**Background**

Music students and their teachers need a steady beat wherever they practise. Full-size wind-up metronomes stay at home, and many teachers dislike battery ones for beginners. We want a pocket mechanical metronome, wound by hand, with a pendulum that can be seen swinging and a tick that can be heard. It travels in the accessory pocket of an instrument case.

**Goals**

- Cover the customary scale from 60 to 208 beats a minute in its 29 steps, each within 5% during the first ten minutes.
- Run for at least 15 minutes at 120 on one winding.
- Swing at least 30 degrees each way during the first ten minutes, so that the beat can be read from a music stand.
- Be heard over a practising player.
- Let one finger change the tempo with 0.5 to 2 N, and keep the setting while it beats.
- Travel wound without running or swinging.

**Constraints**

- No more than 125 mm high, 50 mm wide and 55 mm deep over everything, packed for travel.
- No more than 175 g, including a push-on dust cover that will be designed later. Leave the cover something to hold on to.
- Children will force the key with up to 0.4 N m once it is fully wound, and knock the pendulum sideways with up to 10 N.
- Dry indoor use, with no servicing by the owner.
- 50,000 a year. It sells in the middle of the market: cost matters, but it must feel like an instrument.
- We assemble in house. Our own shops and regular suppliers cover turning, woodwork, plastics moulding, presswork, metal casting, springs, heat treatment, plating, printing, grinding and standard hardware.

# The design

**What 60 beats asks of a small pendulum**

A plain pendulum that ticks once a second is 0.99 m long. In 125 mm I need a balanced one: a bob below the pivot and a smaller sliding weight above it, which almost cancel at the slowest mark. The rate is 60/π × √(gS/I), with S the net moment below the pivot and I the inertia.

The bob is 12.7 g, 24.6 mm below the pivot: 312 g mm. At the top mark the 4.2 g weight takes back about 241 and the rod 45, which leaves S near 26 g mm. With I near 25,500 g mm² that gives 60 beats. At the bottom mark S is about 170 and I about 14,000: 208 beats. The weight travels 34.1 mm between them.

The small remainder is the price. One percent on the bob is 3 g mm, or 6% of the tempo at 60, so bob and weight are paired by weighing.

**The whole pendulum goes in front**

A bob inside the case would be protected. But at 30 degrees this 24 mm bob sweeps nearly 48 mm, and with walls and a key that breaks the 50 mm limit. Even a 12 mm round bob needs nearly 37 mm inside, plus walls and key. So the pendulum swings in front of a tempo plate, and the case is only 30.5 mm wide.

The pivot is 35.5 mm above the table. The bob clears the dished ledge below it by 0.8 mm. A zinc bridge over the pivot carries the front bearing, and its legs stop the rod at 60 degrees each way.

**Turning the train sideways**

The pendulum shaft must run front to back. An anchor escapement would want the axes of wheel and barrel parallel to it. The 30.6 mm barrel gear would then set the case's width, and the key would come out of the back wall, which I want as a sounding board. Instead the wheels' axes run across the case, and the barrel lies in its depth. The pallet is two half discs on the shaft, half a tooth pitch (2.89 mm) apart. Their ramped edges push the pendulum, and one disc always stands in the wheel's path.

One mesh is enough. 60 teeth on 10 give 6 to 1, and a 14-tooth wheel gives 28 beats a turn, so one barrel turn is 168 beats. Fifteen minutes at 120 needs 10.7 turns; the spring gives about 13. A second stage would add an arbor and a wheel for nothing.

**A weak spring on purpose**

The strip is 0.1 × 3 mm and about 740 mm long. Its stiffness EI is 200,000 × 3 × 0.1³/12 = 50 N mm². Coiled tight it has some 15 turns more than when free: 50 × 2π × 15/740 = 6.4 N mm. Through the 6 to 1 gearing, at the escape wheel's 13 mm radius, that is 6.4/6/13 = 0.08 N.

The resting tooth brakes the pendulum. At friction 0.2 and 2.2 mm from the axis, that takes 0.036 N mm. Gravity returns the pendulum at the 60 mark with 26 g mm × g × sin 30° = 0.13 N mm. A 0.15 mm strip would be 3.4 times as stiff, and its braking would eat most of that.

**Making the tick**

When a tooth drops on a disc, the blow runs along the shaft into a 1 mm hard steel anvil pressed into the back wall. The sound leaves through a star of holes in the plate. The shaft has 0.5 mm of end play before its front tip meets the bottom of the bearing. I accept that much so that tolerances across the moulded case don't clamp it.

**Setting and parking**

A leaf spring in the weight presses on the rod with 2 N and clicks into one of 29 detents. For travel the weight slides right up, and its channel takes the nose of the catch at the top of the case, 1.1 mm deep. That holds the pendulum, so a wound movement can't start. Catch and rim also give the later cover its hold.

**Materials and processes at 50,000 a year**

That number pays for moulds and dies.

- Case: moulded ABS, side and back walls 2 mm with draft, slides for the key hole and the underside. Its shell is about 25 cm³, so 26 g; in zinc it would be 165 g and use up the mass limit.
- Plate and frame: 0.8 mm steel from progressive dies. The plate's figures are pad-printed in black after plating. The frame is a U, and its bearing holes are cut in one jig after bending.
- Bridge, bob, weight, pallet and key: zinc die castings, plated. They need draft, and channels open to the parting.
- Rod, leaf, click and anvil: stainless spring strip, blanked.
- Barrel and lid: PA6. Ratchet and escape wheel: acetal, so unlike plastics run together.
- Shaft: hardened stainless 420 with ground 0.8 mm pivots, in a brass bush behind.
- Hub and winding arbor: headed steel. Escape arbor: stainless 304.

Bought parts are four 1.7 × 6 tapping screws, two M2 × 6 screws and three rivets.

**Building it from the plate backwards**

1. Press pallet and hub on the shaft in a jig, stake rod and bob, slide on the weight with its leaf, and stake the rod's stop lugs.
2. Stake the bush and rivet the click into the frame.
3. Pass the shaft through plate and frame, set the bridge over it, and drive the M2 screws from behind.
4. Fit the escape wheel and rivet its arbor. Lower in the closed barrel and press the winding arbor through.
5. Press the anvil into the case, slide in the movement, drive the plate screws and screw on the key.

**Check against the brief**

- Size: met without the cover. 110 mm high, 41.4 mm wide over the key, 49.1 mm deep over the bob. The limits of 125, 50 and 55 mm leave the cover 15, 8.6 and 5.9 mm.
- Mass: to be weighed. The pieces are estimated at 110 g; I budget 154 g with the cover, against the limit of 175 g.
- Scale: met. The 29 marks have printed figures beside them, since nobody could read a tempo from bare marks. The figures are 0.9 mm high, which leaves 0.3 mm between them where the marks on one side are only 1.2 mm apart. With digits 0.5 mm wide, starting 0.25 mm outside the mark, the 60 clears the upper screw head by 0.4 mm. The model shows the marks without the print.
- Within 5%: to be tested. I estimate -2.4 to +3% at the expected friction, but a third more friction makes the 60 mark about 6% slow when fully wound. Dry pivots are far worse, and there is no rate adjustment. Before release the friction must be held well below a third more than expected, or the spring's pull at full wind reduced, and the pairing's tolerance must fit in the rest of the 5%.
- Running time: 13 × 168 = 2,184 beats, 18 minutes at 120; to be tested.
- Swing: estimated at 43 degrees falling to 34 after ten minutes; to be tested. High friction would bring it below 30, and very low friction lets a fully wound rod touch the bridge. The range of friction between the two must be worked out, and the spring matched to it.
- Loudness: to be tested.
- Setting force: missed between marks. At friction 0.1 to 0.175, leaving a detent takes an estimated 1.4 to 1.7 N and leaving the parking dent up to 2 N, but between detents the weight slides at only 0.4 to 0.7 N. The leaf must press with at least 0.5/(2 × 0.1) = 2.5 N instead of 2 N. But the detents need flanks of at least 20° to draw the weight in at friction 0.175, and leaving those takes tan 29.9° + 0.175 = 0.75 times the leaf's force, which reaches 2 N at 2.7 N. From 2.5 to 2.7 N is too narrow: 0.01 mm more on a 0.2 mm leaf alone adds 16%. Before release the friction must be held within closer limits, and the leaf's force, its bent tip, the detents and the parking dent worked out together. The leaf's stress and the wear on the rod must be worked out again, and the forces measured. The model still has the 2 N leaf, and detents with flanks of 25°.
- Keeping the setting: holds by calculation. Gravity and swing together pull the 4.2 g weight along the rod with less than 0.1 N, and even between detents it takes 0.4 N to slide.
- Travelling wound: the catch blocks the swing; to be tested in a bag.
- Forced key: not shown. With the coils tight at 6 mm radius the strip pulls 400/6 = 67 N, or 350 MPa beside its rivet hole. Barrel teeth and escape tooth see about 40 MPa. But the barrel's 2.6 mm post, pulled 1.7 mm above its root, sees up to 67 × 1.7/1.73 = 66 MPa until it leans on the lid, and moist PA6 yields near 45 MPa. It must be thickened or get a steel pin, and then be tested.
- 10 N on the pendulum: not shown. At the rod's tip it puts 77 N on the bridge's leg and 67 N on the front pivot. The rod sees 410 MPa, which is safe: its strip yields near 900 MPa. The pivot sees at least 67 × 0.8/0.05 = 1,070 MPa, and more if it bears deeper in its hole. It is the weak spot: the pivot must be thicker, or the legs stop the rod further out, and the stress be worked out again before testing.
- No servicing: the pivots are oiled and the spring greased at assembly; life to be tested.
- Hold for the cover: rim and catch are there; to be tested once the cover exists.
- Cost: not costed. Feel: to be judged by players.

The solid screw columns and catch may leave sink marks on the back and roof of the case. A filling study must rule that out before the mould is cut, or they must be cored.

design.py (build123d, millimetres) builds the pieces and their assembly, and ends with product, the parts list, where each made piece names the folder of its shop programs. Its other words: bodies: what moves as one, the first standing still; joins: how the copies of a body hold; joints: a tree, each at 0 in the pose drawn; holds_by: the pair that keeps a setting, or hand, or load; flexible: thin and springy; stops: copies that meet at the end of a range; couples: gears, screws, belts and cables; followers: pushed along until they touch; springs: their two ends; order: each copy with the way it comes from, and how far; show: about six seconds of the product at work; set: formed after fitting; bends: pressed aside as the other moves; yearly: how many are made in a year; spec: the ratings, loads, sizes and flows of such a product. Part 1 of 2:

FILE: design.py
"""Mini wind-up metronome, 60 to 208 beats a minute. The tempo plate faces +x, the key +y."""
from math import acos, asin, atan2, cos, degrees, hypot, pi, radians, sin, sqrt, tan

from build123d import *


# General
CORNER_R, BREAK, LEAD_IN = 0.5, 0.1, 0.3
DRAFT, RIB_DRAFT, CAST_DRAFT = 1, 0.6, 1.5
PLAY, MOULDED_PLAY, GRIP = 0.1, 0.2, 0.2  # running fits, and press fits in plastic

# Case. Depths are measured from the face of the tempo plate.
HEIGHT, CASE_W, CASE_D = 110, 30.5, 38
ARCH_R, BROW_R, EDGE_R, SOLE_R = 26, 5, 3, 1.2
RIM_D, RIM_T = 2.3, 1
ROOF = ((RIM_D, HEIGHT, ARCH_R), (20, 108.7, 30), (CASE_D, 105, 45))  # depth, height, radius of the arch
CATCH_W, CATCH_H, CATCH_OUT, CATCH_Z = 6.4, 2.5, 6.4, 107.3  # catch and rim take a dust cover
NOSE_R, NOSE_ANGLE, NOSE_BLEND_R = 1, 38, 2.5  # slid right up, the weight's channel takes the catch's nose: the pendulum is parked
NOSE_LEAD_L, NOSE_LEAD_H = 1.5, 0.8  # its underside rises clear of the rod's tip and leads the weight in
PAD_W, PAD_H = 2, 0.5
LEDGE_W, LEDGE_T, LEDGE_OUT, LEDGE_R, FLOOR = 23, 1.2, 9.3, 3.5, 2.3
DISH_R, DISH_T = 34.1, 1.1
TOE_W, TOE_H, TOE_OUT = 20, 1.5, 6.3
RUNNER_W, RUNNER_BACK = 2, -35
WALL, ROOF_WALL = 2, 1.6
COLUMN_D, PILOT_D, PILOT_L = 3.2, 1.35, 6  # for 1.7 tapping screws
LOW_LEANS, HIGH_LEAN = (-90, -45), 35  # each column runs out at its full width into its corner, at these angles
CORING_X, CORING_Y, CORING_L, CORING_W, CORING_H = -20, 11.6, 32, 2.2, 4.4  # the lower corners are cored from underneath
KEY_HOLE_D, RIB_T, RIB_Z = 7, 1.2, 74
ANVIL_SEAT_D, ANVIL_T, ANVIL_BARBS = 14, 1, 12

# Tempo plate
PLATE_W, PLATE_T, PLATE_BOTTOM, PLATE_TOP = 26.2, 0.8, 3, 108.2
NOTCH_W, NOTCH_Z = 7, 105.7
PIVOT_Z, WINDOW_D = 35.5, 8.5
SCREW_Y, SCREW_LOW, SCREW_HIGH, SCREW_HOLE_D = 10.3, 6.2, 102.8, 2
SCREWS = [(side * SCREW_Y, z) for z in (SCREW_LOW, SCREW_HIGH) for side in (-1, 1)]
STAR_Z, STAR_POINTS = 17.8, 5
STAR_EYE_D, STAR_HOLE_D, STAR_SLOT_L = 2.2, 1.5, 3.9
STAR_INNER_R, STAR_SLOT_R, STAR_OUTER_R = 4, 6.5, 10
TICK_Y, TICK_L, TICK_W, TICK_DEPTH = 5.5, 2.7, 0.4, 0.18  # black figures, 0.9 high, are printed 0.25 outside the marks
TICKS = {  # beats a minute: height of the weight's top edge
    60: 101.5, 63: 100.8, 66: 100.2, 69: 99.6, 72: 99, 76: 98.2, 80: 97.4, 84: 96.6, 88: 95.7, 92: 94.8,
    96: 93.9, 100: 93, 104: 92.1, 108: 91.1, 112: 90.1, 116: 89.1, 120: 88.1, 126: 86.8, 132: 85.3, 138: 83.9,
    144: 82.3, 152: 80.6, 160: 78.8, 168: 76.9, 176: 75.1, 184: 73.2, 192: 71.2, 200: 69.3, 208: 67.4}
TICK_PLACES = [(TICK_Y * (-1) ** k, z) for k, z in enumerate(TICKS.values())]

# Bridge
BRIDGE_W, BRIDGE_H, BRIDGE_OUT = 26, 6.8, 10.4
BRIDGE_R, BRIDGE_EDGE_R = 2, 1
BAR_X, LEG_Y, LEG_DRAFT = 8, 9, 2  # inner faces
BOLT_Y, BOLT_D, BOLT_PITCH, BOLT_HOLE_D = 11, 2, 0.4, 2.2  # M2
BOLT_TAP_L, BOLT_DRILL_L = 5.2, 6.2
BOSS_D, BOSS_X = 2.8, 7.5
BEARING_D, BEARING_L, OIL_SINK_D = 0.9, 2, 1.3

# Pendulum. Lengths along the rod are measured from the pivot, thicknesses from the rod's face.
# Bob (12.7 g) and weight (4.2 g) are paired by weighing.
LEAN, WEIGHT_AT = 41.5, 52
ROD_X, ROD_W, ROD_T, ROD_UP, ROD_TIP_R = 6.9, 3, 1, 70.5, 1.2
EYE_D, PADDLE_W, CHANNEL_W = 5.2, 6, 3.2  # beside its hole the eye is as wide as the rod
WEIGHT_LOW, WEIGHT_PARKED = 31, 73  # ends of the weight's travel
LUG_W, LUG_L, LUG_H = 1.2, 0.6, 0.4
DENT_W, DENT_L, DENT_DEPTH = 2.4, 0.8, 0.15
DETENT_L, DETENT_W, DETENT_DEPTH, DETENT_FLANK = 2, 0.5, 0.1, 65
BOB_W, BOB_H, BOB_T, BOB_CHANNEL_W = 24, 17, 6, 4
BOB_AT, BOB_FRONT, BOB_EDGE_R = 24.6, 4.2, 0.4
BOB_PEG_D, BOB_PEG_PITCH = 2, 6
PEG_SPREAD, PEG_HEAD = 1.35, 0.3  # width and height of a spun head, in diameters of its peg
WEIGHT_W, WEIGHT_H, WEIGHT_T = 13, 17.5, 4
WEIGHT_NOSE_W, WEIGHT_NOSE_H = 6, 4.3
WEIGHT_FRONT, WEIGHT_EDGE_R = 2.4, 0.3
POCKET_W, POCKET_H, POCKET_R = 2.8, 7.5, 0.8
POCKET_AT, POCKET_PITCH, POCKET_DEPTH = 4.8, 8.2, 3
LEAF_T, LEAF_W, LEAF_BAR_H, LEAF_BAR_R = 0.2, 10, 4.5, 2
LEAF_AT, LEAF_GAP, LEAF_R = 12, 0.15, 4 * LEAF_T
LEAF_PEG_D, LEAF_PEG_PITCH = 1.5, 5.4
TONGUE_W, TONGUE_L, TONGUE_ROOT = 2.2, 8.5, 3  # from the middle of the bar
TIP_L, TIP_ANGLE = 1.5, 30  # the rod lifts the tongue's bent tip by 0.6, so that it presses with 2 N
HUB_D, HUB_X, HUB_FLANGE = 8, 4, 1.5
HUB_NECK_D, HUB_NECK_X = 4.5, 1.5
HUB_BOSS_D, HUB_SEAT_D, HUB_SLOT_W, LIP_H = 7.2, EYE_D + 2 * PLAY, ROD_W + PLAY / 2, 0.4
STAKE_W, STAKE_L = 0.7, 3

# Frame
FRAME_T, FRAME_R = 0.8, 0.5
FRAME_W, FRAME_D, FRAME_BOTTOM, FRAME_TOP = 26, 33.7, 30.5, 75
LIMB_Y, WEB_X = 7.5, FRAME_T - FRAME_D  # inner faces
BUSH_D, BUSH_HEAD_D, BUSH_HEAD_H = 3, 4.5, 1
BUSH_TAIL_D, BUSH_TAIL_H = 3.8, 0.4

# Train, 6 to 1: 168 beats to a turn of the barrel
MODULE, GEAR_TEETH, PINION_TEETH = 0.5, 60, 10
SHIFT, DEDENDUM, BACKLASH = 0.4, 1.4, 0.12
WHEEL_R, WHEEL_T, WHEEL_TEETH = 13, 1.5, 14
TOOTH_H, TOOTH_LAND, TOOTH_RAKE, TOOTH_BACK = 1.4, 0.7, 13, 18
WHEEL_HUB_D, WHEEL_BORE_D, PINION_L = 3.8, 2, 5
WHEEL_PLAY, WHEEL_END_PLAY = 0.05, 0.15  # the journal's length sets the end play, whatever the gap between the limbs
JOURNAL_FROM, STUD_HOLE_D = -(WHEEL_T + WHEEL_END_PLAY) / 2, 3
STUD_TIP_D, STUD_TAIL_D, STUD_TAIL_H = 1.3, 2, 0.4
TRAIN_X, TOOTH_REACH = -16.8, 2.2  # the teeth come this near to the shaft's axis
WHEEL_Z = PIVOT_Z + TOOTH_REACH + WHEEL_R
BARREL_Z = WHEEL_Z + MODULE * (GEAR_TEETH + PINION_TEETH) / 2

# Pendulum shaft and pallet. The pivots are oiled; the acetal teeth run dry, and keep the shaft against the anvil.
# A tooth pushes from 12 degrees before upright to 15 after it, and then drops
SHAFT_D, NECK_D, KNURL_D, BORE_D = 2.4, 1.95, 2.05, 2
PIVOT_D, PIVOT_L, END_PLAY = BEARING_D - PLAY, 3.6, 0.6
SHAFT_BACK, SHAFT_SHOULDER, SHAFT_FRONT = WALL + ANVIL_T - CASE_D, BOSS_X - END_PLAY, 9
PALLET_D, PALLET_T, PALLET_HUB_D = 6.4, 1.4, 3.4
PALLET_CUT, PALLET_LAND, RAMP = 0.15, 0.2, 48
PALLET_PITCH = WHEEL_R * sin(pi / WHEEL_TEETH)  # half a tooth
PALLET_L = PALLET_PITCH + PALLET_T
PALLET_X = TRAIN_X - PALLET_LAND - PALLET_PITCH / 2  # both edges lie equally far from the wheel's axis: an even beat

# Barrel. Lengths run from the escape wheel's middle, away from the key
BARREL_FROM, BARREL_TO, BARREL_R, GEAR_W = 1.7, 7.1, 13.9, 3.8
ROOM_FROM, ROOM_R, CORE_R, POST_D = 2.7, 12.6, 3.5, 2.6
LID_R, LID_T, LID_BOSS_D = 13.1, 1, 5

# Mainspring, greased: 13 turns of the key give 6.5 N mm, a swing of 43 degrees each way, and 18 minutes at 120.
# Its outer end is a riveted loop on the barrel's post, so the key comes up hard when the coils lie tight
SPRING_T, SPRING_W, SPRING_COILS = 0.1, 3, 17
SPRING_FREE, SPRING_CLASP = -13, 10  # free, a half turn opens by so many degrees a mm of its radius; the first coil closes on its core
HOOK_R, HOOK_L, HOOK_SLOT_W = 0.4, 1, 1
HOOK_SLOT_AT = HOOK_R + (HOOK_SLOT_W - SPRING_T) / 2
SPRING_MID = (ROOM_FROM + BARREL_TO - LID_T) / 2
SPRING_IN, SPRING_OUT, SPRING_LEAD, LAP_AT = 4.2, 8.2, 2, 11.3
SPRING_STEP = (SPRING_OUT - SPRING_IN) / (2 * SPRING_COILS)
SPRING_REACH = [CORE_R + HOOK_R, CORE_R + SPRING_T / 2, *(SPRING_IN + k * SPRING_STEP for k in range(2 * SPRING_COILS + 1)), LAP_AT]
SPRING_RADII = [(start + end) / 2 for start, end in zip(SPRING_REACH, SPRING_REACH[1:])]
LAP_L, LAP_T, LAP_RIVET_D = 3, 0.22, 1
LOOP_R, LOOP_TURN = (POST_D + SPRING_T + PLAY) / 2, 80
LOOP_NECK_R = (LOOP_R * (1 + cos(radians(LOOP_TURN))) - LAP_T + SPRING_T) / (1 - cos(radians(LOOP_TURN)))
LOOP_L = LAP_L + (LOOP_R + LOOP_NECK_R) * sin(radians(LOOP_TURN))
POST, LAP_RIVET_AT = (LOOP_R - LAP_AT, LOOP_L - SPRING_LEAD), LAP_L / 2 - SPRING_LEAD

# Winding
ARBOR_D, ARBOR_END, TAIL_FROM = 4, 8.6, 0.5
KNURL_GRIP = 0.1  # only the crests bite into the ratchet
TAIL_HOLE_D, COLLAR_HOLE_D = 2.5, 5
THREAD_D, THREAD_PITCH, THREAD_L = 3, 0.5, 4.2  # M3
RATCHET_R, RATCHET_TEETH, RATCHET_W, RATCHET_Y = 9, 16, 3.5, 4
RATCHET_ROOT, SLEEVE_R = RATCHET_R * cos(2 * pi / RATCHET_TEETH), 4.1
CORE_END = BARREL_TO - LID_T - 0.7  # the ratchet's gate is on this end, which stands clear of the lid
CLICK_T, CLICK_W, CLICK_R, CLICK_FOOT = 0.4, 4.5, 1.6, 11
CLICK_Z, CLICK_L = BARREL_Z - RATCHET_ROOT, TRAIN_X - WEB_X
CLICK_FREE = 2  # degrees further than it sits
RIVET_D, RIVET_RISES = 1.5, (4, 8.5)
KEY_D, KEY_L, KEY_THREAD_L, KEY_DRILL_L, KEY_SINK_D = 5.5, 11, 6, 7.5, 3.7
WING_W, WING_H, WING_T, WING_AT, WING_DRAFT = 15, 8, 2, 13.5, 5

# Round pieces, as steps of diameter, from, to
# Knurls are drawn plain, at the diameter of their crests
SHAFT_STEPS = [
    (PIVOT_D, SHAFT_BACK, SHAFT_BACK + PIVOT_L),
    (NECK_D, SHAFT_BACK + PIVOT_L, PALLET_X),
    (KNURL_D, PALLET_X, PALLET_X + PALLET_L),  # knurled for the pallet
    (SHAFT_D, PALLET_X + PALLET_L, HUB_NECK_X),  # pallet and hub are pressed up to its shoulders
    (KNURL_D, HUB_NECK_X, SHAFT_SHOULDER),  # knurled for the hub
    (PIVOT_D, SHAFT_SHOULDER, SHAFT_FRONT)]
ARBOR_STEPS = [
    (THREAD_D, -ARBOR_END - THREAD_L, -ARBOR_END),
    (COLLAR_HOLE_D - PLAY, -ARBOR_END, MOULDED_PLAY - LIMB_Y),
    (ARBOR_D, MOULDED_PLAY - LIMB_Y, TAIL_FROM),  # knurled for the ratchet
    (TAIL_HOLE_D - PLAY, TAIL_FROM, ARBOR_END)]
HUB_STEPS = [
    (HUB_NECK_D, HUB_NECK_X - ROD_X, HUB_X - ROD_X),
    (HUB_D, HUB_X - ROD_X, HUB_X - ROD_X + HUB_FLANGE),
    (HUB_BOSS_D, HUB_X - ROD_X + HUB_FLANGE, LIP_H)]
STUD_STEPS = [
    (STUD_HOLE_D - WHEEL_PLAY, -ARBOR_END, JOURNAL_FROM),  # slides into the key's limb
    (WHEEL_BORE_D - WHEEL_PLAY, JOURNAL_FROM, LIMB_Y)]  # its shoulder is riveted against the other limb

# The rod meets a leg of the bridge at this angle from upright.
LEG_CORNER = (LEG_Y - ROD_X * tan(radians(LEG_DRAFT)), BRIDGE_H / 2 - ROD_X * tan(radians(DRAFT)))
SWING = degrees(atan2(*LEG_CORNER) - asin(ROD_W / 2 / hypot(*LEG_CORNER)))

UP, DOWN = (Align.CENTER, Align.CENTER, Align.MIN), (Align.CENTER, Align.CENTER, Align.MAX)
ABOVE, BELOW = (Align.CENTER, Align.MIN), (Align.CENTER, Align.MAX)


def polar(radius, angle):
    return radius * cos(radians(angle)), radius * sin(radians(angle))


def ring(builder, radius, z):
    """The round edge of that radius at that height."""
    return builder.edges().filter_by(lambda edge: edge.is_closed).sort_by_distance((radius, 0, z))[0]


def tapered(sketch, start, end, angle):
    """The sketch extruded from one height to another, narrowing by a draft angle."""
    base = Plane((0, 0, start), z_dir=(0, 0, end - start))
    with BuildPart() as prism:
        extrude(Pos(Z=start) * sketch, abs(end - start), base.z_dir)
        draft(prism.faces() - prism.faces().filter_by(Plane.XY), base, angle)
    return prism.part


def half_section(steps):
    """The profile of a stepped round piece, with its outer corners broken."""
    radii, points = [0, *(d / 2 for d, _, _ in steps), 0], []
    for before, r, after, (_, start, end) in zip(radii, radii[1:], radii[2:], steps):
        points += [(r - BREAK, start), (r, start + BREAK)] if r - before > BREAK else [(r, start)]
        points += [(r, end - BREAK), (r - BREAK, end)] if r - after > BREAK else [(r, end)]
    return [(0, steps[0][1]), *points, (0, steps[-1][2])]


def revolved(steps):
    with BuildPart() as piece:
        with BuildSketch(Plane.XZ):
            Polygon(*half_section(steps), align=None)
        revolve()
    return piece.part


def arched(width, bottom, top, corner=0, arch=ARCH_R):
    """The outline that case, rim and plate share."""
    half = width / 2
    shoulder = top - arch + sqrt(arch**2 - half**2)
    with BuildSketch() as outline:
        with BuildLine():
            Polyline((-half, shoulder), (-half, bottom), (half, bottom), (half, shoulder))
            ThreePointArc((half, shoulder), (0, top), (-half, shoulder))
        make_face()
        if corner:
            fillet(outline.vertices(), corner)
    return outline.sketch


def gear(teeth, shift, backlash=0):
    """A 20 degree involute gear with a tooth on +x."""
    pitch, pressure = MODULE * teeth / 2, radians(20)
    base, root, tip = pitch * cos(pressure), pitch + MODULE * (shift - DEDENDUM), pitch + MODULE * (shift + 1)
    thickness = MODULE * (pi / 2 + 2 * shift * tan(pressure)) - backlash
    start, flank = max(base, root), []
    for r in (start, (start + tip) / 2, tip):
        roll = acos(base / r)
        flank.append(polar(r, degrees(thickness / 2 / pitch + tan(pressure) - pressure - tan(roll) + roll)))
    with BuildSketch() as tooth:
        with BuildLine():
            Line((0, 0), flank[0])
            ThreePointArc(*flank)
            mirror(about=Plane.XZ)
            Line(flank[2], (flank[2][0], -flank[2][1]))
        make_face()
    with BuildSketch() as wheel:
        Circle(root)
        with PolarLocations(0, teeth):
            add(tooth.sketch)
    return wheel.sketch


def case_body(inward=0):
    """The case behind its rim: 0 gives its outside, 1 its inside."""
    with BuildPart() as body:
        for depth, top, arch in ROOF:
            lean = (depth - RIM_D) * tan(radians(DRAFT))
            with BuildSketch(Plane.XY.offset(-min(depth, CASE_D - inward * WALL))):
                add(arched(CASE_W - 2 * (lean + inward * WALL), lean + inward * FLOOR, top - inward * ROOF_WALL, arch=arch))
        loft()
        fillet(body.faces().sort_by(Axis.Z)[0].edges().sort_by(Axis.Y)[-1], BROW_R - inward * WALL)
        mouth, sole = body.faces().sort_by(Axis.Z)[-1], body.faces().sort_by(Axis.Y)[0]
        left, *_, right = body.faces().sort_by(Axis.X)
        fillet(left.edges() + right.edges() - mouth.edges() - sole.edges(), CORNER_R if inward else EDGE_R)
        fillet(body.faces().sort_by(Axis.Y)[0].edges().sort_by(Axis.Z)[:-1], CORNER_R / 2 if inward else SOLE_R)
    return body.part


def case_rim():
    with BuildPart() as rim:
        with BuildSketch():
            add(arched(CASE_W - 2 * (WALL - RIM_T), WALL - RIM_T, HEIGHT - ROOF_WALL + RIM_T, CORNER_R + RIM_T))
        extrude(amount=-RIM_D)
        fillet(rim.edges().group_by(Axis.Z)[-1], CORNER_R)
        extrude(case_body(1).faces().sort_by(Axis.Z)[-1], RIM_D, mode=Mode.SUBTRACT)
    return rim.part


def case_ledge():
    """A round-cornered tray, dished under the bob, on a toe; two runners stand the drafted case level."""
    with BuildSketch() as section:
        with Locations((0, PIVOT_Z)):
            Circle(DISH_R + DISH_T)
        with Locations((0, FLOOR)):
            Rectangle(LEDGE_W, LEDGE_T, align=BELOW)
        Rectangle(LEDGE_W, 2 * FLOOR, mode=Mode.INTERSECT)
    with BuildSketch() as dish, Locations((0, PIVOT_Z)):
        Circle(DISH_R)
    with BuildSketch() as toe:
        Rectangle(TOE_W - RUNNER_W, TOE_H, align=ABOVE)
    with BuildPart() as ledge:
        add(tapered(section.sketch, 0, LEDGE_OUT, RIB_DRAFT))
        with BuildSketch(Plane.XZ):
            RectangleRounded(LEDGE_W, 2 * LEDGE_OUT, LEDGE_R)
        extrude(amount=-FLOOR, mode=Mode.INTERSECT)
        extrude(section.sketch, RIM_D, (0, 0, -1))
        add(tapered(toe.sketch, -RIM_D, TOE_OUT, RIB_DRAFT))
        with BuildSketch(Plane.XZ), Locations((0, (TOE_OUT + RUNNER_BACK) / 2)), GridLocations(TOE_W - RUNNER_W, 0, 2, 1):
            RectangleRounded(RUNNER_W, TOE_OUT - RUNNER_BACK, CORNER_R)
        extrude(amount=-TOE_H)
        add(tapered(dish.sketch, 0, LEDGE_OUT, -RIB_DRAFT), mode=Mode.SUBTRACT)
    return ledge.part


def case_catch():
    """A solid block with a tapered nose. Behind the plate's notch it runs out into the sloping roof."""
    point = CATCH_OUT - NOSE_R + NOSE_R / sin(radians(NOSE_ANGLE))
    side = [(CATCH_W / 2 + (CASE_D + point) * tan(radians(RIB_DRAFT)), -CASE_D),
            (CATCH_W / 2, point - CATCH_W / 2 / tan(radians(NOSE_ANGLE)))]
    with BuildSketch() as section, Locations((0, CATCH_Z)):
        Rectangle(2 * CATCH_W, CATCH_H)
    with BuildPart() as catch:
        with BuildSketch(Plane.XZ) as plan:
            Polygon(*side, (0, point), *[(-x, y) for x, y in reversed(side)], align=None)
            *_, shoulders, nose = plan.vertices().group_by(Axis.Y)
            fillet(shoulders, NOSE_BLEND_R)
            fillet(nose, NOSE_R)
        extrude(amount=-HEIGHT)
        add(tapered(section.sketch, CATCH_OUT, -CASE_D, -RIB_DRAFT), mode=Mode.INTERSECT)
        fillet(catch.edges().filter_by(Axis.Y, reverse=True) - catch.faces().sort_by(Axis.Z)[0].edges(), CORNER_R)
        split(bisect_by=Plane((0, CATCH_Z - CATCH_H / 2 + NOSE_LEAD_H, CATCH_OUT), z_dir=(0, NOSE_LEAD_L, -NOSE_LEAD_H)))
    return catch.part

def make_case():
    with BuildSketch() as columns:
        for z, leans in ((SCREW_LOW, LOW_LEANS), (SCREW_HIGH, [HIGH_LEAN])):
            with Locations((SCREW_Y, z)):
                Circle(COLUMN_D / 2)
                for lean in leans:
                    Rectangle(COLUMN_D, 2 * COLUMN_D, rotation=lean - 90, align=ABOVE)
    with BuildSketch() as rib, Locations((CASE_W / 2, RIB_Z)):
        SlotOverall(CASE_W - 2 * SCREW_Y, RIB_T)
    with BuildSketch() as pad, Locations(((LEDGE_W + PAD_W) / 2, FLOOR)):  # under the plate's corners
        Rectangle(PAD_W, 2 * PAD_H)
    with BuildPart() as fittings:  # screw columns, and ribs that hold the frame against the plate
        for column in columns.faces():
            add(tapered(column, -PLATE_T, -CASE_D, -RIB_DRAFT))
        add(tapered(rib.sketch, -PLATE_T - FRAME_T, -CASE_D, -RIB_DRAFT))
        add(tapered(pad.sketch, 0, -CASE_D, -RIB_DRAFT))
        mirror(about=Plane.YZ)
        add(case_catch())
        middle = case_body(0.7)
        add(middle + extrude(middle.faces().sort_by(Axis.Z)[-1], CASE_D, mode=Mode.PRIVATE), mode=Mode.INTERSECT)
    with BuildPart() as seat:  # of the anvil
        Cylinder(ANVIL_SEAT_D / 2 + RIB_T, ANVIL_T + LEAD_IN, align=UP)
        Hole(ANVIL_SEAT_D / 2)
        chamfer(ring(seat, ANVIL_SEAT_D / 2, ANVIL_T + LEAD_IN), LEAD_IN)
    with BuildPart() as case:
        add(case_body())
        add(case_body(1), mode=Mode.SUBTRACT)
        add(case_rim())
        add(fittings.part)
        add(case_ledge())
        with BuildSketch(Plane.XZ), Locations((0, CORING_X)), GridLocations(2 * CORING_Y, 0, 2, 1):
            RectangleRounded(CORING_W, CORING_L, CORNER_R)
        extrude(amount=-CORING_H, taper=DRAFT, mode=Mode.SUBTRACT)
        with Locations((0, PIVOT_Z, WALL - CASE_D)):
            add(seat.part)
        with Locations(Plane.XY.offset(-PLATE_T)), Locations(*SCREWS):
            Hole(PILOT_D / 2, PILOT_L)
        with BuildSketch(Plane.YZ), Locations((BARREL_Z, TRAIN_X)):  # key hole
            Circle(KEY_HOLE_D / 2)
        extrude(amount=CASE_W, mode=Mode.SUBTRACT)
    return case.part

def plate_blank():
    with BuildSketch() as blank:
        add(arched(PLATE_W, PLATE_BOTTOM, PLATE_TOP))
        with Locations((0, NOTCH_Z)):
            Rectangle(NOTCH_W, NOTCH_W, align=ABOVE, mode=Mode.SUBTRACT)
        fillet(blank.vertices(), CORNER_R)
        with Locations(*SCREWS):
            Circle(SCREW_HOLE_D / 2, mode=Mode.SUBTRACT)
        with Locations((0, PIVOT_Z)):
            Circle(WINDOW_D / 2, mode=Mode.SUBTRACT)  # passes the pallet
            with GridLocations(2 * BOLT_Y, 0, 2, 1):
                Circle(BOLT_HOLE_D / 2, mode=Mode.SUBTRACT)
        with Locations((0, STAR_Z)):  # star of sound holes
            Circle(STAR_EYE_D / 2, mode=Mode.SUBTRACT)
            for radius, start in ((STAR_INNER_R, -90), (STAR_OUTER_R, 90)):
                with PolarLocations(radius, STAR_POINTS, start):
                    Circle(STAR_HOLE_D / 2, mode=Mode.SUBTRACT)
            with PolarLocations(STAR_SLOT_R, STAR_POINTS, 90):
                SlotOverall(STAR_SLOT_L, STAR_HOLE_D, rotation=90, mode=Mode.SUBTRACT)
    return blank.sketch


def make_plate():
    with BuildPart() as plate:
        extrude(plate_blank(), PLATE_T, (0, 0, -1))
        with BuildSketch(), Locations(*TICK_PLACES):  # tempo marks
            SlotCenterToCenter(TICK_L, TICK_W)
        extrude(amount=-TICK_DEPTH, taper=45, mode=Mode.SUBTRACT)
    return plate.part


def bridge_block():
    with BuildPart() as block:
        with BuildSketch():
            RectangleRounded(BRIDGE_W, BRIDGE_H, BRIDGE_R)
        extrude(amount=BRIDGE_OUT, taper=DRAFT)
        fillet(block.edges().group_by(Axis.Z)[-1], BRIDGE_EDGE_R)
    return block.part


def make_bridge(drilled=True):
    with BuildPart() as bridge:
        add(bridge_block())
        with BuildSketch(Plane.XZ) as gap:
            Trapezoid(2 * LEG_Y, BAR_X, 90 - LEG_DRAFT, align=ABOVE)
            fillet(gap.vertices().group_by(Axis.Y)[-1], CORNER_R)
        extrude(amount=BRIDGE_H, both=True, mode=Mode.SUBTRACT)
        with BuildSketch(Plane.XY.offset(BAR_X)):
            Circle(BOSS_D / 2)
        extrude(amount=BOSS_X - BAR_X, taper=LEG_DRAFT)
        if drilled:
            with GridLocations(2 * BOLT_Y, 0, 2, 1):
                Hole(BOLT_D / 2, BOLT_TAP_L)
                Hole((BOLT_D - BOLT_PITCH) / 2, BOLT_DRILL_L)
            with Locations(-Plane.XY.offset(BOSS_X)):  # front bearing
                CounterSinkHole(BEARING_D / 2, OIL_SINK_D / 2, BEARING_L, 90)
    return bridge.part


def rod_blank():
    with BuildSketch() as strip:
        with Locations((0, (ROD_UP - BOB_AT) / 2)):
            RectangleRounded(ROD_W, ROD_UP + BOB_AT, ROD_TIP_R)
        Circle(EYE_D / 2)  # eye round the shaft
        with Locations((0, -BOB_AT)):  # paddle inside the bob
            SlotCenterToCenter(BOB_PEG_PITCH, PADDLE_W, rotation=90)
        fillet(strip.vertices().sort_by_distance((0, 0))[:6], CORNER_R)
        Circle((KNURL_D + PLAY) / 2, mode=Mode.SUBTRACT)
        with Locations((0, -BOB_AT)), GridLocations(0, BOB_PEG_PITCH, 1, 2):
            Circle((BOB_PEG_D + PLAY) / 2, mode=Mode.SUBTRACT)
    return strip.sketch


def make_rod(staked=True):
    tip = TONGUE_L - LEAF_T * sin(radians(TIP_ANGLE)) - LEAF_AT  # where the leaf bears, from the weight's top edge
    with BuildPart() as rod:
        extrude(rod_blank(), ROD_T, (0, 0, -1))
        with BuildSketch(Plane.XY.offset(-ROD_T)), Locations(*[(0, z - PIVOT_Z + tip) for z in TICKS.values()]):
            SlotCenterToCenter(DETENT_L, DETENT_W)  # the leaf clicks into one at each tempo
        extrude(amount=DETENT_DEPTH, taper=DETENT_FLANK, mode=Mode.SUBTRACT)
        if staked:  # two lugs, raised from dents in the back, stop the leaf; the upper dent keeps the weight parked
            for end, way in ((WEIGHT_PARKED + TONGUE_L, 1), (WEIGHT_LOW - LEAF_BAR_H / 2, -1)):
                with Locations((0, end - LEAF_AT + way * LUG_L / 2, -ROD_T)):
                    Box(LUG_W, LUG_L, LUG_H, align=DOWN)
                with Locations((0, end - LEAF_AT - way * DENT_L / 2, -ROD_T)):
                    Box(DENT_W, DENT_L, DENT_DEPTH, align=UP, mode=Mode.SUBTRACT)
    return rod.part


def peg(d, grip, staked):
    """A cast peg that points to -z, with its head or with the metal for it."""
    with BuildPart() as stud:
        with BuildSketch():
            Circle(d / 2)
        extrude(amount=-grip if staked else -grip - PEG_HEAD * d * PEG_SPREAD**2, taper=DRAFT)
        if staked:
            with Locations((0, 0, -grip)):
                Cylinder(PEG_SPREAD * d / 2, PEG_HEAD * d, align=DOWN)
    return stud.part


def bob_block():
    with BuildPart() as block:
        with BuildSketch(Plane.XY.offset(BOB_FRONT - BOB_T)):
            SlotOverall(BOB_W, BOB_H)
        extrude(amount=BOB_T, taper=CAST_DRAFT)
        fillet(block.edges().group_by(Axis.Z)[-1], BOB_EDGE_R)
    return block.part


def make_bob(staked=True):
    with BuildPart() as bob:
        add(bob_block())
        with BuildSketch():  # seat of the rod
            Rectangle(BOB_CHANNEL_W, BOB_H, align=ABOVE)
            SlotCenterToCenter(BOB_PEG_PITCH, PADDLE_W + 2 * PLAY, rotation=90)
        extrude(amount=-BOB_T, taper=-CAST_DRAFT, mode=Mode.SUBTRACT)
        with GridLocations(0, BOB_PEG_PITCH, 1, 2):
            add(peg(BOB_PEG_D, ROD_T, staked))
    return bob.part


def weight_block():
    side = [(WEIGHT_NOSE_W / 2, -WEIGHT_H), (WEIGHT_W / 2, WEIGHT_NOSE_H - WEIGHT_H), (WEIGHT_W / 2, 0)]
    with BuildPart() as block:
        with BuildSketch(Plane.XY.offset(WEIGHT_FRONT - WEIGHT_T)):
            Polygon(*side, *[(-x, y) for x, y in reversed(side)], align=None)
        extrude(amount=WEIGHT_T, taper=CAST_DRAFT)
        fillet(block.edges() - block.edges().group_by(Axis.Z)[0], WEIGHT_EDGE_R)
    return block.part


def make_weight(staked=True):
    back, seat = WEIGHT_FRONT - WEIGHT_T, -ROD_T - LEAF_GAP
    with BuildPart() as weight:
        add(weight_block())
        with BuildSketch(Plane.XY.offset(back)), Locations((0, -POCKET_AT)), GridLocations(POCKET_PITCH, 0, 2, 1):
            RectangleRounded(POCKET_W, POCKET_H, POCKET_R)  # they trim the mass to the scale
        extrude(amount=POCKET_DEPTH, taper=2 * CAST_DRAFT, mode=Mode.SUBTRACT)
        fillet(weight.edges(Select.LAST).group_by(Axis.Z)[-1], WEIGHT_EDGE_R)
        with BuildSketch(Plane.XY.offset(seat)), Locations((0, -LEAF_AT)):  # seat of the leaf
            RectangleRounded(LEAF_W + 2 * MOULDED_PLAY, LEAF_BAR_H + 2 * MOULDED_PLAY, LEAF_BAR_R + MOULDED_PLAY)
        extrude(amount=back - seat, taper=-CAST_DRAFT, mode=Mode.SUBTRACT)
        with BuildSketch():
            Rectangle(CHANNEL_W, 3 * WEIGHT_H)
        extrude(amount=back, taper=-CAST_DRAFT, mode=Mode.SUBTRACT)
        with Locations((0, -LEAF_AT, seat)), GridLocations(LEAF_PEG_PITCH, 0, 2, 1):
            add(peg(LEAF_PEG_D, LEAF_T, staked))
    return weight.part


def leaf_blank(length=TONGUE_L):
    with BuildSketch() as blank:
        RectangleRounded(LEAF_W, LEAF_BAR_H, LEAF_BAR_R)
        Rectangle(TONGUE_W, length, align=ABOVE)
        fillet(blank.vertices().filter_by_position(Axis.X, -TONGUE_W, TONGUE_W), CORNER_R)
        with GridLocations(LEAF_PEG_PITCH, 0, 2, 1):
            Circle((LEAF_PEG_D + PLAY) / 2, mode=Mode.SUBTRACT)
    return blank.sketch


def leaf_path():
    """The middle of the strip, seen from the side: bar, lifted tongue and bent tip."""
    mid = LEAF_T / 2
    tip = Vector(TONGUE_L, LEAF_GAP) - polar(mid, 90 - TIP_ANGLE)
    with BuildLine() as path:
        FilletPolyline((-LEAF_BAR_H / 2, -mid), (TONGUE_ROOT, -mid), tip - polar(TIP_L, TIP_ANGLE), tip, radius=LEAF_R + mid)
    return path.wire()


def make_leaf():
    with BuildPart() as leaf:
        with BuildSketch(Plane.XZ.offset(LEAF_BAR_H / 2)):
            Rectangle(2 * LEAF_W, LEAF_T, align=BELOW)
        sweep(path=Plane.YZ * leaf_path())
        extrude(leaf_blank(), WEIGHT_T, both=True, mode=Mode.INTERSECT)
    return leaf.part


def make_hub(staked=True, drilled=True):
    with BuildPart() as hub:
        add(revolved(HUB_STEPS))
        if drilled:
            Hole(BORE_D / 2)
        with Locations((0, 0, -ROD_T)):  # seat of the eye, and the slot that keys the rod
            Cylinder(HUB_SEAT_D / 2, HUB_D, align=UP, mode=Mode.SUBTRACT)
            Box(HUB_D, HUB_SLOT_W, HUB_D, align=UP, mode=Mode.SUBTRACT)
        if staked:  # its lips are pushed over the eye
            with GridLocations(0, HUB_SEAT_D - STAKE_W, 1, 2):
                Box(STAKE_L, STAKE_W, LIP_H, align=UP)
            with Locations((0, 0, LIP_H)), GridLocations(0, HUB_BOSS_D, 1, 2):
                Box(HUB_D, STAKE_W, 3 * LIP_H, align=DOWN, mode=Mode.SUBTRACT)
    return hub.part


def make_shaft():
    return revolved(SHAFT_STEPS)


def make_pallet(bore=BORE_D):
    """Two half discs on one hub, on opposite sides and half a tooth apart; their straight edges are the ramps."""
    with BuildPart() as half:
        Cylinder(PALLET_D / 2, PALLET_T, align=UP)
        split(bisect_by=Plane.YZ.offset(PALLET_CUT))
        split(bisect_by=Plane((PALLET_CUT, 0, PALLET_LAND), z_dir=(sin(radians(RAMP)), 0, -cos(radians(RAMP)))))
    with BuildPart() as pallet:
        Cylinder(PALLET_HUB_D / 2, PALLET_L, align=UP)
        with Locations(Pos(), Pos(Z=PALLET_PITCH) * Rot(Z=180)):
            add(half.part)
        Hole(bore / 2)
        with Locations((0, 0, PALLET_L)):  # lead-in for the knurl
            Cone(0, BORE_D / 2 + LEAD_IN, BORE_D / 2 + LEAD_IN, align=DOWN, mode=Mode.SUBTRACT)
    return pallet.part


def anvil_blank():
    """Its corners bite into the seat."""
    with BuildSketch() as blank:
        RegularPolygon((ANVIL_SEAT_D + GRIP) / 2 - CORNER_R, ANVIL_BARBS)
        offset(amount=CORNER_R)
    return blank.sketch


def make_anvil():
    with BuildPart() as anvil:
        extrude(anvil_blank(), ANVIL_T)
    return anvil.part


def make_frame():
    """A U with turned-out edges, in the axes of the product."""
    edge, web, limb = -PLATE_T - FRAME_T / 2, WEB_X - FRAME_T / 2, LIMB_Y + FRAME_T / 2
    half = [(edge, FRAME_W / 2), (edge, limb), (web, limb)]
    with BuildPart() as frame:
        with BuildSketch(Plane.XY.offset(FRAME_BOTTOM)):
            with BuildLine():
                FilletPolyline(*half, *[(x, -y) for x, y in reversed(half)], radius=FRAME_R + FRAME_T / 2)
            trace(line_width=FRAME_T)
        extrude(amount=FRAME_TOP - FRAME_BOTTOM, dir=(0, 0, 1))
        with BuildSketch(Plane.YZ):
            with Locations((0, PIVOT_Z)):
                Circle(BUSH_D / 2)
                with GridLocations(2 * BOLT_Y, 0, 2, 1):
                    Circle(BOLT_HOLE_D / 2)
            with Locations(*[(RATCHET_Y, CLICK_Z + rise) for rise in RIVET_RISES]):
                Circle((RIVET_D + PLAY) / 2)
        extrude(amount=-FRAME_D, mode=Mode.SUBTRACT)
        for way, lower_d, upper_d in ((1, STUD_TIP_D, TAIL_HOLE_D), (-1, STUD_HOLE_D, COLLAR_HOLE_D)):  # holes for both arbors
            with BuildSketch(Plane.XZ):
                with Locations((TRAIN_X, WHEEL_Z)):
                    Circle(lower_d / 2)
                with Locations((TRAIN_X, BARREL_Z)):
                    Circle(upper_d / 2)
            extrude(amount=way * FRAME_W, mode=Mode.SUBTRACT)
    return frame.part


def bush_steps(staked):
    head = (BUSH_HEAD_D, 0, BUSH_HEAD_H)
    tail = [(BUSH_TAIL_D, -FRAME_T - BUSH_TAIL_H, -FRAME_T), (BUSH_D, -FRAME_T, 0)]
    if staked:
        return [*tail, head]
    length = sum((d**2 - BEARING_D**2) * (end - start) for d, start, end in tail) / ((BUSH_D - PLAY)**2 - BEARING_D**2)
    return [(BUSH_D - PLAY, -length, 0), head]


def make_bush(staked=True):
    with BuildPart() as bush:
        add(revolved(bush_steps(staked)))
        with Locations((0, 0, BUSH_HEAD_H)):
            CounterSinkHole(BEARING_D / 2, OIL_SINK_D / 2, counter_sink_angle=90)
    return bush.part


def stud_steps(staked):
    outside = LIMB_Y + FRAME_T
    tail = [(STUD_TIP_D, LIMB_Y, outside), (STUD_TAIL_D, outside, outside + STUD_TAIL_H)]
    length = sum(d**2 * (end - start) for d, start, end in tail) / (STUD_TIP_D - WHEEL_PLAY)**2
    return STUD_STEPS + (tail if staked else [(STUD_TIP_D - WHEEL_PLAY, LIMB_Y, LIMB_Y + length)])


def make_escape_arbor(staked=True):
    return revolved(stud_steps(staked))


def make_escape_wheel(bore=WHEEL_BORE_D):
    """The wheel and its pinion; the lowest tooth runs toward -x, and rests on the rear pallet."""
    depth, past = TOOTH_H + TOOTH_LAND, degrees(asin((TRAIN_X - PALLET_X - PALLET_T) / WHEEL_R))
    with BuildPart() as wheel:
        with BuildSketch():
            Circle(WHEEL_R - TOOTH_H)
            with PolarLocations(WHEEL_R, WHEEL_TEETH, -90 - past):
                Polygon((0, 0), (0, TOOTH_LAND), (-depth, TOOTH_LAND + depth * tan(radians(TOOTH_BACK))),
                        (-depth, depth * tan(radians(TOOTH_RAKE))), align=None)
        extrude(amount=WHEEL_T / 2, both=True)
        with BuildSketch(Plane.XY.offset(WHEEL_T / 2)):
            add(gear(PINION_TEETH, SHIFT), rotation=90 + 180 / PINION_TEETH)
        extrude(amount=PINION_L)
        Cylinder(WHEEL_HUB_D / 2, LIMB_Y - WHEEL_END_PLAY / 2, align=UP)
        Hole(bore / 2)
    return wheel.part


def make_barrel():
    with BuildPart() as barrel:
        with BuildSketch(Plane.XY.offset(BARREL_FROM)):
            Circle(BARREL_R)
        extrude(amount=BARREL_TO - BARREL_FROM, taper=RIB_DRAFT)
        with BuildSketch(Plane.XY.offset(BARREL_FROM)):
            add(gear(GEAR_TEETH, -SHIFT, BACKLASH))
        extrude(amount=GEAR_W)
        with BuildSketch(Plane.XY.offset(ROOM_FROM)):
            Circle(ROOM_R)
        extrude(amount=BARREL_TO, taper=-RIB_DRAFT, mode=Mode.SUBTRACT)
        fillet(ring(barrel, ROOM_R, ROOM_FROM), CORNER_R)
        with Locations((0, 0, BARREL_TO)):
            CounterBoreHole(CORE_R + MOULDED_PLAY / 2, LID_R, LID_T)
        with Locations((*POST, ROOM_FROM)):  # the lid bears its free end
            Cylinder(POST_D / 2, BARREL_TO - ROOM_FROM, align=UP)
        chamfer(barrel.faces().sort_by_distance((*POST, BARREL_TO))[0].edges(), LEAD_IN / 2)
    return barrel.part


def make_lid():
    with BuildPart() as lid:
        Cylinder(LID_R + GRIP / 2, LID_T, align=DOWN)
        chamfer(ring(lid, LID_R, -LID_T), LEAD_IN)
        Cylinder(LID_BOSS_D / 2, LIMB_Y - MOULDED_PLAY - BARREL_TO, align=UP)
        Hole((TAIL_HOLE_D - PLAY + MOULDED_PLAY) / 2)
        with Locations(POST):
            Hole((POST_D + PLAY) / 2)
    return lid.part

def make_mainspring():
    """A hook, half turns of growing radius, and a loop whose end laps back along the strip; drawn part wound."""
    with BuildPart() as spring:
        with BuildLine() as path:
            line = Line((CORE_R - HOOK_L, HOOK_R), (CORE_R, HOOK_R))
            for bends, straight in (([(HOOK_R, -90), *[(r, -180) for r in SPRING_RADII[:-1]]], SPRING_LEAD),
                                    ([(SPRING_RADII[-1], -180)], LOOP_L),
                                    ([(LOOP_R, -180 - LOOP_TURN), (LOOP_NECK_R, LOOP_TURN)], LAP_L)):
                for radius, angle in bends:
                    line = JernArc(line @ 1, line % 1, radius, angle)
                line = PolarLine(line @ 1, straight, direction=line % 1)
        with BuildSketch(Plane.YZ.offset(CORE_R - HOOK_L)), Locations((HOOK_R, 0)):
            Rectangle(SPRING_T, SPRING_W)
        sweep(path=path.wire())
        with Locations(Plane.YZ.offset(-LAP_AT)), Locations((LAP_RIVET_AT, 0)):
            Hole((LAP_RIVET_D + PLAY) / 2, LAP_T)
    return spring.part


def make_ratchet():
    """The ratchet wheel, on a sleeve that carries the barrel and is the spring's core."""
    shoulder = BARREL_FROM - MOULDED_PLAY
    angles = [360 * k / RATCHET_TEETH for k in range(RATCHET_TEETH)]
    with BuildSketch() as sleeve:
        Circle(SLEEVE_R)
    with BuildPart() as ratchet:
        with BuildSketch(Plane.XY.offset(-RATCHET_Y)):
            Polygon(*[polar(r, a) for a in angles for r in (RATCHET_ROOT, RATCHET_R)], align=None)
        extrude(amount=RATCHET_W / 2, both=True)
        for end in (shoulder, MOULDED_PLAY - LIMB_Y):
            add(tapered(sleeve.sketch, -RATCHET_Y, end, RIB_DRAFT))
        fillet([ring(ratchet, SLEEVE_R, side * RATCHET_W / 2 - RATCHET_Y) for side in (-1, 1)], CORNER_R)
        with BuildSketch(Plane.XY.offset(shoulder)):
            Circle(CORE_R)
        extrude(amount=CORE_END - shoulder, taper=RIB_DRAFT)
        with BuildSketch(Plane.XY.offset(ROOM_FROM)), Locations((CORE_R, HOOK_SLOT_AT)):  # for the inner hook
            Rectangle(2 * (HOOK_L + PLAY), HOOK_SLOT_W)
        extrude(amount=CORE_END, mode=Mode.SUBTRACT)
        with Locations(-Plane.XY.offset(MOULDED_PLAY - LIMB_Y)):  # the knurl's seat
            CounterSinkHole((ARBOR_D - KNURL_GRIP) / 2, ARBOR_D / 2 + LEAD_IN / 2, LIMB_Y + TAIL_FROM, 90)
        with BuildSketch():  # clear of the arbor's tail
            Circle((TAIL_HOLE_D + MOULDED_PLAY) / 2)
        extrude(amount=LIMB_Y, taper=-RIB_DRAFT, mode=Mode.SUBTRACT)
    return ratchet.part

def make_click():
    """An L of spring strip: its foot stands up the frame's web, and its blade points along +x."""
    mid = CLICK_T / 2
    with BuildPart() as click:
        with BuildSketch(Plane.XZ):
            with BuildLine():
                FilletPolyline((mid, CLICK_FOOT), (mid, -mid), (CLICK_L, -mid), radius=CLICK_R + mid)
            trace(line_width=CLICK_T)
        extrude(amount=CLICK_W / 2, both=True)
        ends = click.edges().group_by(Axis.X)[-1] + click.edges().group_by(Axis.Z)[-1]
        fillet(ends.filter_by(Axis.Y, reverse=True), CORNER_R)
        with Locations(Plane.YZ), Locations(*[(0, rise) for rise in RIVET_RISES]):
            Hole((RIVET_D + PLAY) / 2)
    return click.part


def make_arbor():
    return revolved(ARBOR_STEPS)


def make_key(drilled=True):
    with BuildPart() as key:
        Cylinder(KEY_D / 2, KEY_L, align=UP)
        fillet(key.edges().sort_by(Axis.Z)[-1], WING_T / 2)
        with BuildSketch(Plane.XZ), Locations((0, WING_AT)):
            SlotOverall(WING_W, WING_H)
        extrude(amount=WING_T / 2, both=True, taper=WING_DRAFT)
        if drilled:
            Hole(THREAD_D / 2, KEY_THREAD_L)
            Hole((THREAD_D - THREAD_PITCH) / 2, KEY_DRILL_L)
            Cone(KEY_SINK_D / 2, 0, KEY_SINK_D / 2, align=UP, mode=Mode.SUBTRACT)  # clears the thread's run-out
    return key.part


def make_screw(d, length, head_d, head_h, tip_d, tip_l):
    """A bought pan head screw with a cross recess."""
    with BuildPart() as screw:
        Cylinder(head_d / 2, head_h, align=UP)
        fillet(screw.edges().sort_by(Axis.Z)[-1], head_h / 2)
        Cylinder(d / 2, length - tip_l, align=DOWN)
        with Locations((0, 0, -length)):
            Cone(tip_d / 2, d / 2, tip_l, align=UP)
        Cone(0, d / 3, head_h, align=UP, mode=Mode.SUBTRACT)
        for plane in (Plane.XZ, Plane.YZ):
            with BuildSketch(plane):
                Polygon((0, 0), (0.6 * d, head_h), (-0.6 * d, head_h), align=None)
            extrude(amount=d / 7, both=True, mode=Mode.SUBTRACT)
    return screw.part


def make_rivet(d, grip):
    head_r, head_h = 0.87 * d, 0.6 * d
    with BuildPart() as rivet:
        with BuildSketch(Plane.XZ):
            with BuildLine():
                TangentArc((0, head_h), (head_r, 0), tangent=(1, 0))
                Polyline((head_r, 0), (d / 2, 0), (d / 2, -grip), (head_r, -grip))
                TangentArc((0, -grip - head_h), (head_r, -grip), tangent=(1, 0))
                Line((0, -grip - head_h), (0, head_h))
            make_face()
        revolve()
    return rivet.part


# Places. The pieces that face the player have z forward; the wheels have z away from the key.
FRONT = Plane.YZ.location
SHAFT = FRONT * Pos(0, PIVOT_Z) * Rot(Z=LEAN)
ROD = SHAFT * Pos(Z=ROD_X)
WHEEL = Plane.XZ.location * Pos(TRAIN_X, WHEEL_Z)
BARREL = Plane.XZ.location * Pos(TRAIN_X, BARREL_Z)
UP_THE_ROD = [0, *polar(1, 90 + LEAN)]

if __name__ == "__main__":
    rivet = make_rivet(RIVET_D, FRAME_T + CLICK_T)
    plate_screw = make_screw(d=1.7, length=6, head_d=3.2, head_h=1.1, tip_d=0.3, tip_l=1.4)
    frame_screw = make_screw(d=BOLT_D, length=6, head_d=4, head_h=1.6, tip_d=1.5, tip_l=0.25)
    assembly = Compound(children=[
        FRONT * make_case(),  # Case-1
        FRONT * make_plate(),  # Tempo plate-1
        *[FRONT * Pos(*place) * plate_screw for place in SCREWS],  # Plate screw
        FRONT * Pos(0, PIVOT_Z) * make_bridge(),  # Bridge-1
        FRONT * Pos(0, PIVOT_Z, WALL - CASE_D) * make_anvil(),  # Anvil-1
        Location() * make_frame(),  # Frame-1
        *[FRONT * Pos(y, PIVOT_Z, -PLATE_T - FRAME_T) * Rot(X=180) * frame_screw for y in (-BOLT_Y, BOLT_Y)],  # Frame screw
        FRONT * Pos(0, PIVOT_Z, WEB_X) * make_bush(),  # Bush-1
        Pos(WEB_X, RATCHET_Y, CLICK_Z) * make_click(),  # Click spring-1
        *[FRONT * Pos(RATCHET_Y, CLICK_Z + rise, WEB_X + CLICK_T) * rivet for rise in RIVET_RISES],  # Rivet
        SHAFT * make_shaft(),  # Pendulum shaft-1
        SHAFT * Pos(Z=PALLET_X) * make_pallet(),  # Pallet-1
        ROD * Rot(Z=90) * make_hub(),  # Hub-1
        ROD * make_rod(),  # Rod-1
        ROD * Pos(0, -BOB_AT) * make_bob(),  # Bob-1
        ROD * Pos(0, WEIGHT_AT) * make_weight(),  # Sliding weight-1
        ROD * Pos(0, WEIGHT_AT - LEAF_AT, -ROD_T - LEAF_GAP) * make_leaf(),  # Leaf spring-1
        WHEEL * make_escape_wheel(),  # Escape wheel-1
        WHEEL * make_escape_arbor(),  # Escape arbor-1
        BARREL * make_barrel(),  # Barrel-1
        BARREL * Pos(Z=BARREL_TO) * make_lid(),  # Barrel lid-1
        BARREL * Pos(Z=SPRING_MID) * make_mainspring(),  # Mainspring-1
        BARREL * Pos(-LAP_AT - SPRING_T / 2, LAP_RIVET_AT, SPRING_MID) * Rot(Y=-90) * make_rivet(LAP_RIVET_D, LAP_T),  # Spring rivet-1
        BARREL * make_ratchet(),  # Ratchet-1
        BARREL * make_arbor(),  # Winding arbor-1
        BARREL * Pos(Z=-ARBOR_END) * Rot(180, 0, 90) * make_key(),  # Key-1
    ])

product = {
    "name": "Mini wind-up metronome",
    "yearly": 50000,
    "pieces": {
        "Case": {"folder": "case", "material": "ABS", "finish": "#dcd9ea plastic"},
        "Tempo plate": {"folder": "plate", "material": "steel DC01", "finish": "satin chrome"},
        "Bridge": {"folder": "bridge", "material": "zinc", "finish": "chrome"},
        "Anvil": {"folder": "anvil", "material": "stainless spring steel 301", "finish": "stainless steel"},
        "Frame": {"folder": "frame", "material": "steel DC01", "finish": "zinc steel"},
        "Bush": {"folder": "bush", "material": "brass C260", "finish": "brass", "set": True},
        "Click spring": {"folder": "click", "material": "stainless spring steel 301", "finish": "stainless steel", "flexible": True},
        "Pendulum shaft": {"folder": "shaft", "material": "stainless steel 420", "finish": "stainless steel"},
        "Pallet": {"folder": "pallet", "material": "zinc", "finish": "nickel"},
        "Hub": {"folder": "hub", "material": "cold-heading steel C10C", "finish": "blackened steel", "set": True},
        # The rod's strip is three-quarter hard, so that its lugs can be staked
        "Rod": {"folder": "rod", "material": "stainless spring steel 301", "finish": "stainless steel", "set": True},
        "Bob": {"folder": "bob", "material": "zinc", "finish": "satin chrome", "set": True},
        "Sliding weight": {"folder": "weight", "material": "zinc", "finish": "chrome", "set": True},
        "Leaf spring": {"folder": "leaf", "material": "stainless spring steel 301", "finish": "stainless steel", "flexible": True},
        "Escape wheel": {"folder": "escape_wheel", "material": "acetal (POM)", "finish": "white plastic"},
        "Escape arbor": {"folder": "escape_arbor", "material": "stainless steel 304", "finish": "stainless steel", "set": True},
        "Barrel": {"folder": "barrel", "material": "PA6", "finish": "#eee8d5 plastic"},
        "Barrel lid": {"folder": "lid", "material": "PA6", "finish": "#eee8d5 plastic"},
        "Mainspring": {"folder": "mainspring", "material": "spring steel", "finish": "steel", "flexible": True},
        "Ratchet": {"folder": "ratchet", "material": "acetal (POM)", "finish": "white plastic"},
        "Winding arbor": {"folder": "arbor", "material": "cold-heading steel C10C", "finish": "zinc steel", "threads": [
            {"male": True, "d": THREAD_D, "pitch": THREAD_PITCH, "from": [0, 0, -ARBOR_END], "to": [0, 0, -ARBOR_END - THREAD_L]}]},
        "Key": {"folder": "key", "material": "zinc", "finish": "nickel", "threads": [
            {"male": False, "d": THREAD_D, "pitch": THREAD_PITCH, "from": [0, 0, 0], "to": [0, 0, KEY_THREAD_L]}]},
        "Plate screw": {"bought": "TAPPING 1.7x6"},
        "Frame screw": {"bought": "ISO7045 M2x6"},
        "Rivet": {"bought": "RIVET 1.5x1.2"},
        "Spring rivet": {"bought": "RIVET 1x0.2"},
    },
    "bodies": {
        "case": ["Case-1"],
        "pendulum": ["Pendulum shaft-1", "Pallet-1", "Hub-1", "Rod-1", "Bob-1"],
        "weight": ["Sliding weight-1", "Leaf spring-1"],
        "escape wheel": ["Escape wheel-1"],
        "barrel": ["Barrel-1", "Barrel lid-1", "Mainspring-1", "Spring rivet-1"],
        "winder": ["Winding arbor-1", "Ratchet-1", "Key-1"],
    },
    "joins": [
        ["Anvil-1", "Case-1", "press"],
        ["Bush-1", "Frame-1", "stake"],
        ["Pallet-1", "Pendulum shaft-1", "press"],
        ["Hub-1", "Pendulum shaft-1", "press"],
        ["Hub-1", "Rod-1", "stake"],
        ["Bob-1", "Rod-1", "stake"],
        ["Sliding weight-1", "Leaf spring-1", "stake"],
        ["Escape arbor-1", "Frame-1", "stake"],
        ["Barrel lid-1", "Barrel-1", "press"],  # the frame's limb keeps it in
        ["Winding arbor-1", "Ratchet-1", "press"],
    ],
    "joints": [
        {"name": "swing", "type": "hinge", "on": "case", "moves": "pendulum", "at": SHAFT.position, "axis": [1, 0, 0],
         "range": [-SWING - LEAN, SWING - LEAN], "holds_by": "load"},
        {"name": "tempo", "type": "slide", "on": "pendulum", "moves": "weight", "at": (ROD * Pos(0, WEIGHT_AT)).position,
         "axis": UP_THE_ROD, "range": [WEIGHT_LOW - WEIGHT_AT, WEIGHT_PARKED - WEIGHT_AT], "holds_by": ["Leaf spring-1", "Rod-1"]},
        {"name": "escape", "type": "hinge", "on": "case", "moves": "escape wheel", "at": WHEEL.position, "axis": [0, 1, 0]},
        {"name": "run", "type": "hinge", "on": "case", "moves": "barrel", "at": BARREL.position, "axis": [0, 1, 0]},
        {"name": "wind", "type": "hinge", "on": "case", "moves": "winder", "at": BARREL.position, "axis": [0, -1, 0],
         "holds_by": ["Click spring-1", "Ratchet-1"]},  # clockwise only: turned back, the key unscrews
    ],
    "stops": [
        *[{"joint": "swing", "at": end - LEAN, "between": ["Rod-1", "Bridge-1"]} for end in (-SWING, SWING)],
        *[{"joint": "tempo", "at": end - WEIGHT_AT, "between": ["Leaf spring-1", "Rod-1"]} for end in (WEIGHT_LOW, WEIGHT_PARKED)],
    ],
    # The barrel drives the pinion; the escape wheel only sets the pace
    "couples": [{"follows": "run", "drive": "escape", "ratio": -PINION_TEETH / GEAR_TEETH, "between": ["Barrel-1", "Escape wheel-1"]}],
    "followers": [{"joint": "escape", "between": ["Escape wheel-1", "Pallet-1"], "toward": 1, "runs_on": 360 / WHEEL_TEETH}],
    "bends": [["Click spring-1", "Ratchet-1"]],
    "springs": [{"copy": "Mainspring-1",
                 "from": ["winder", (BARREL * Pos(CORE_R - HOOK_L, HOOK_R, SPRING_MID)).position],
                 "to": ["barrel", (BARREL * Pos(*POST, SPRING_MID) * Pos(Y=LOOP_R)).position]}],
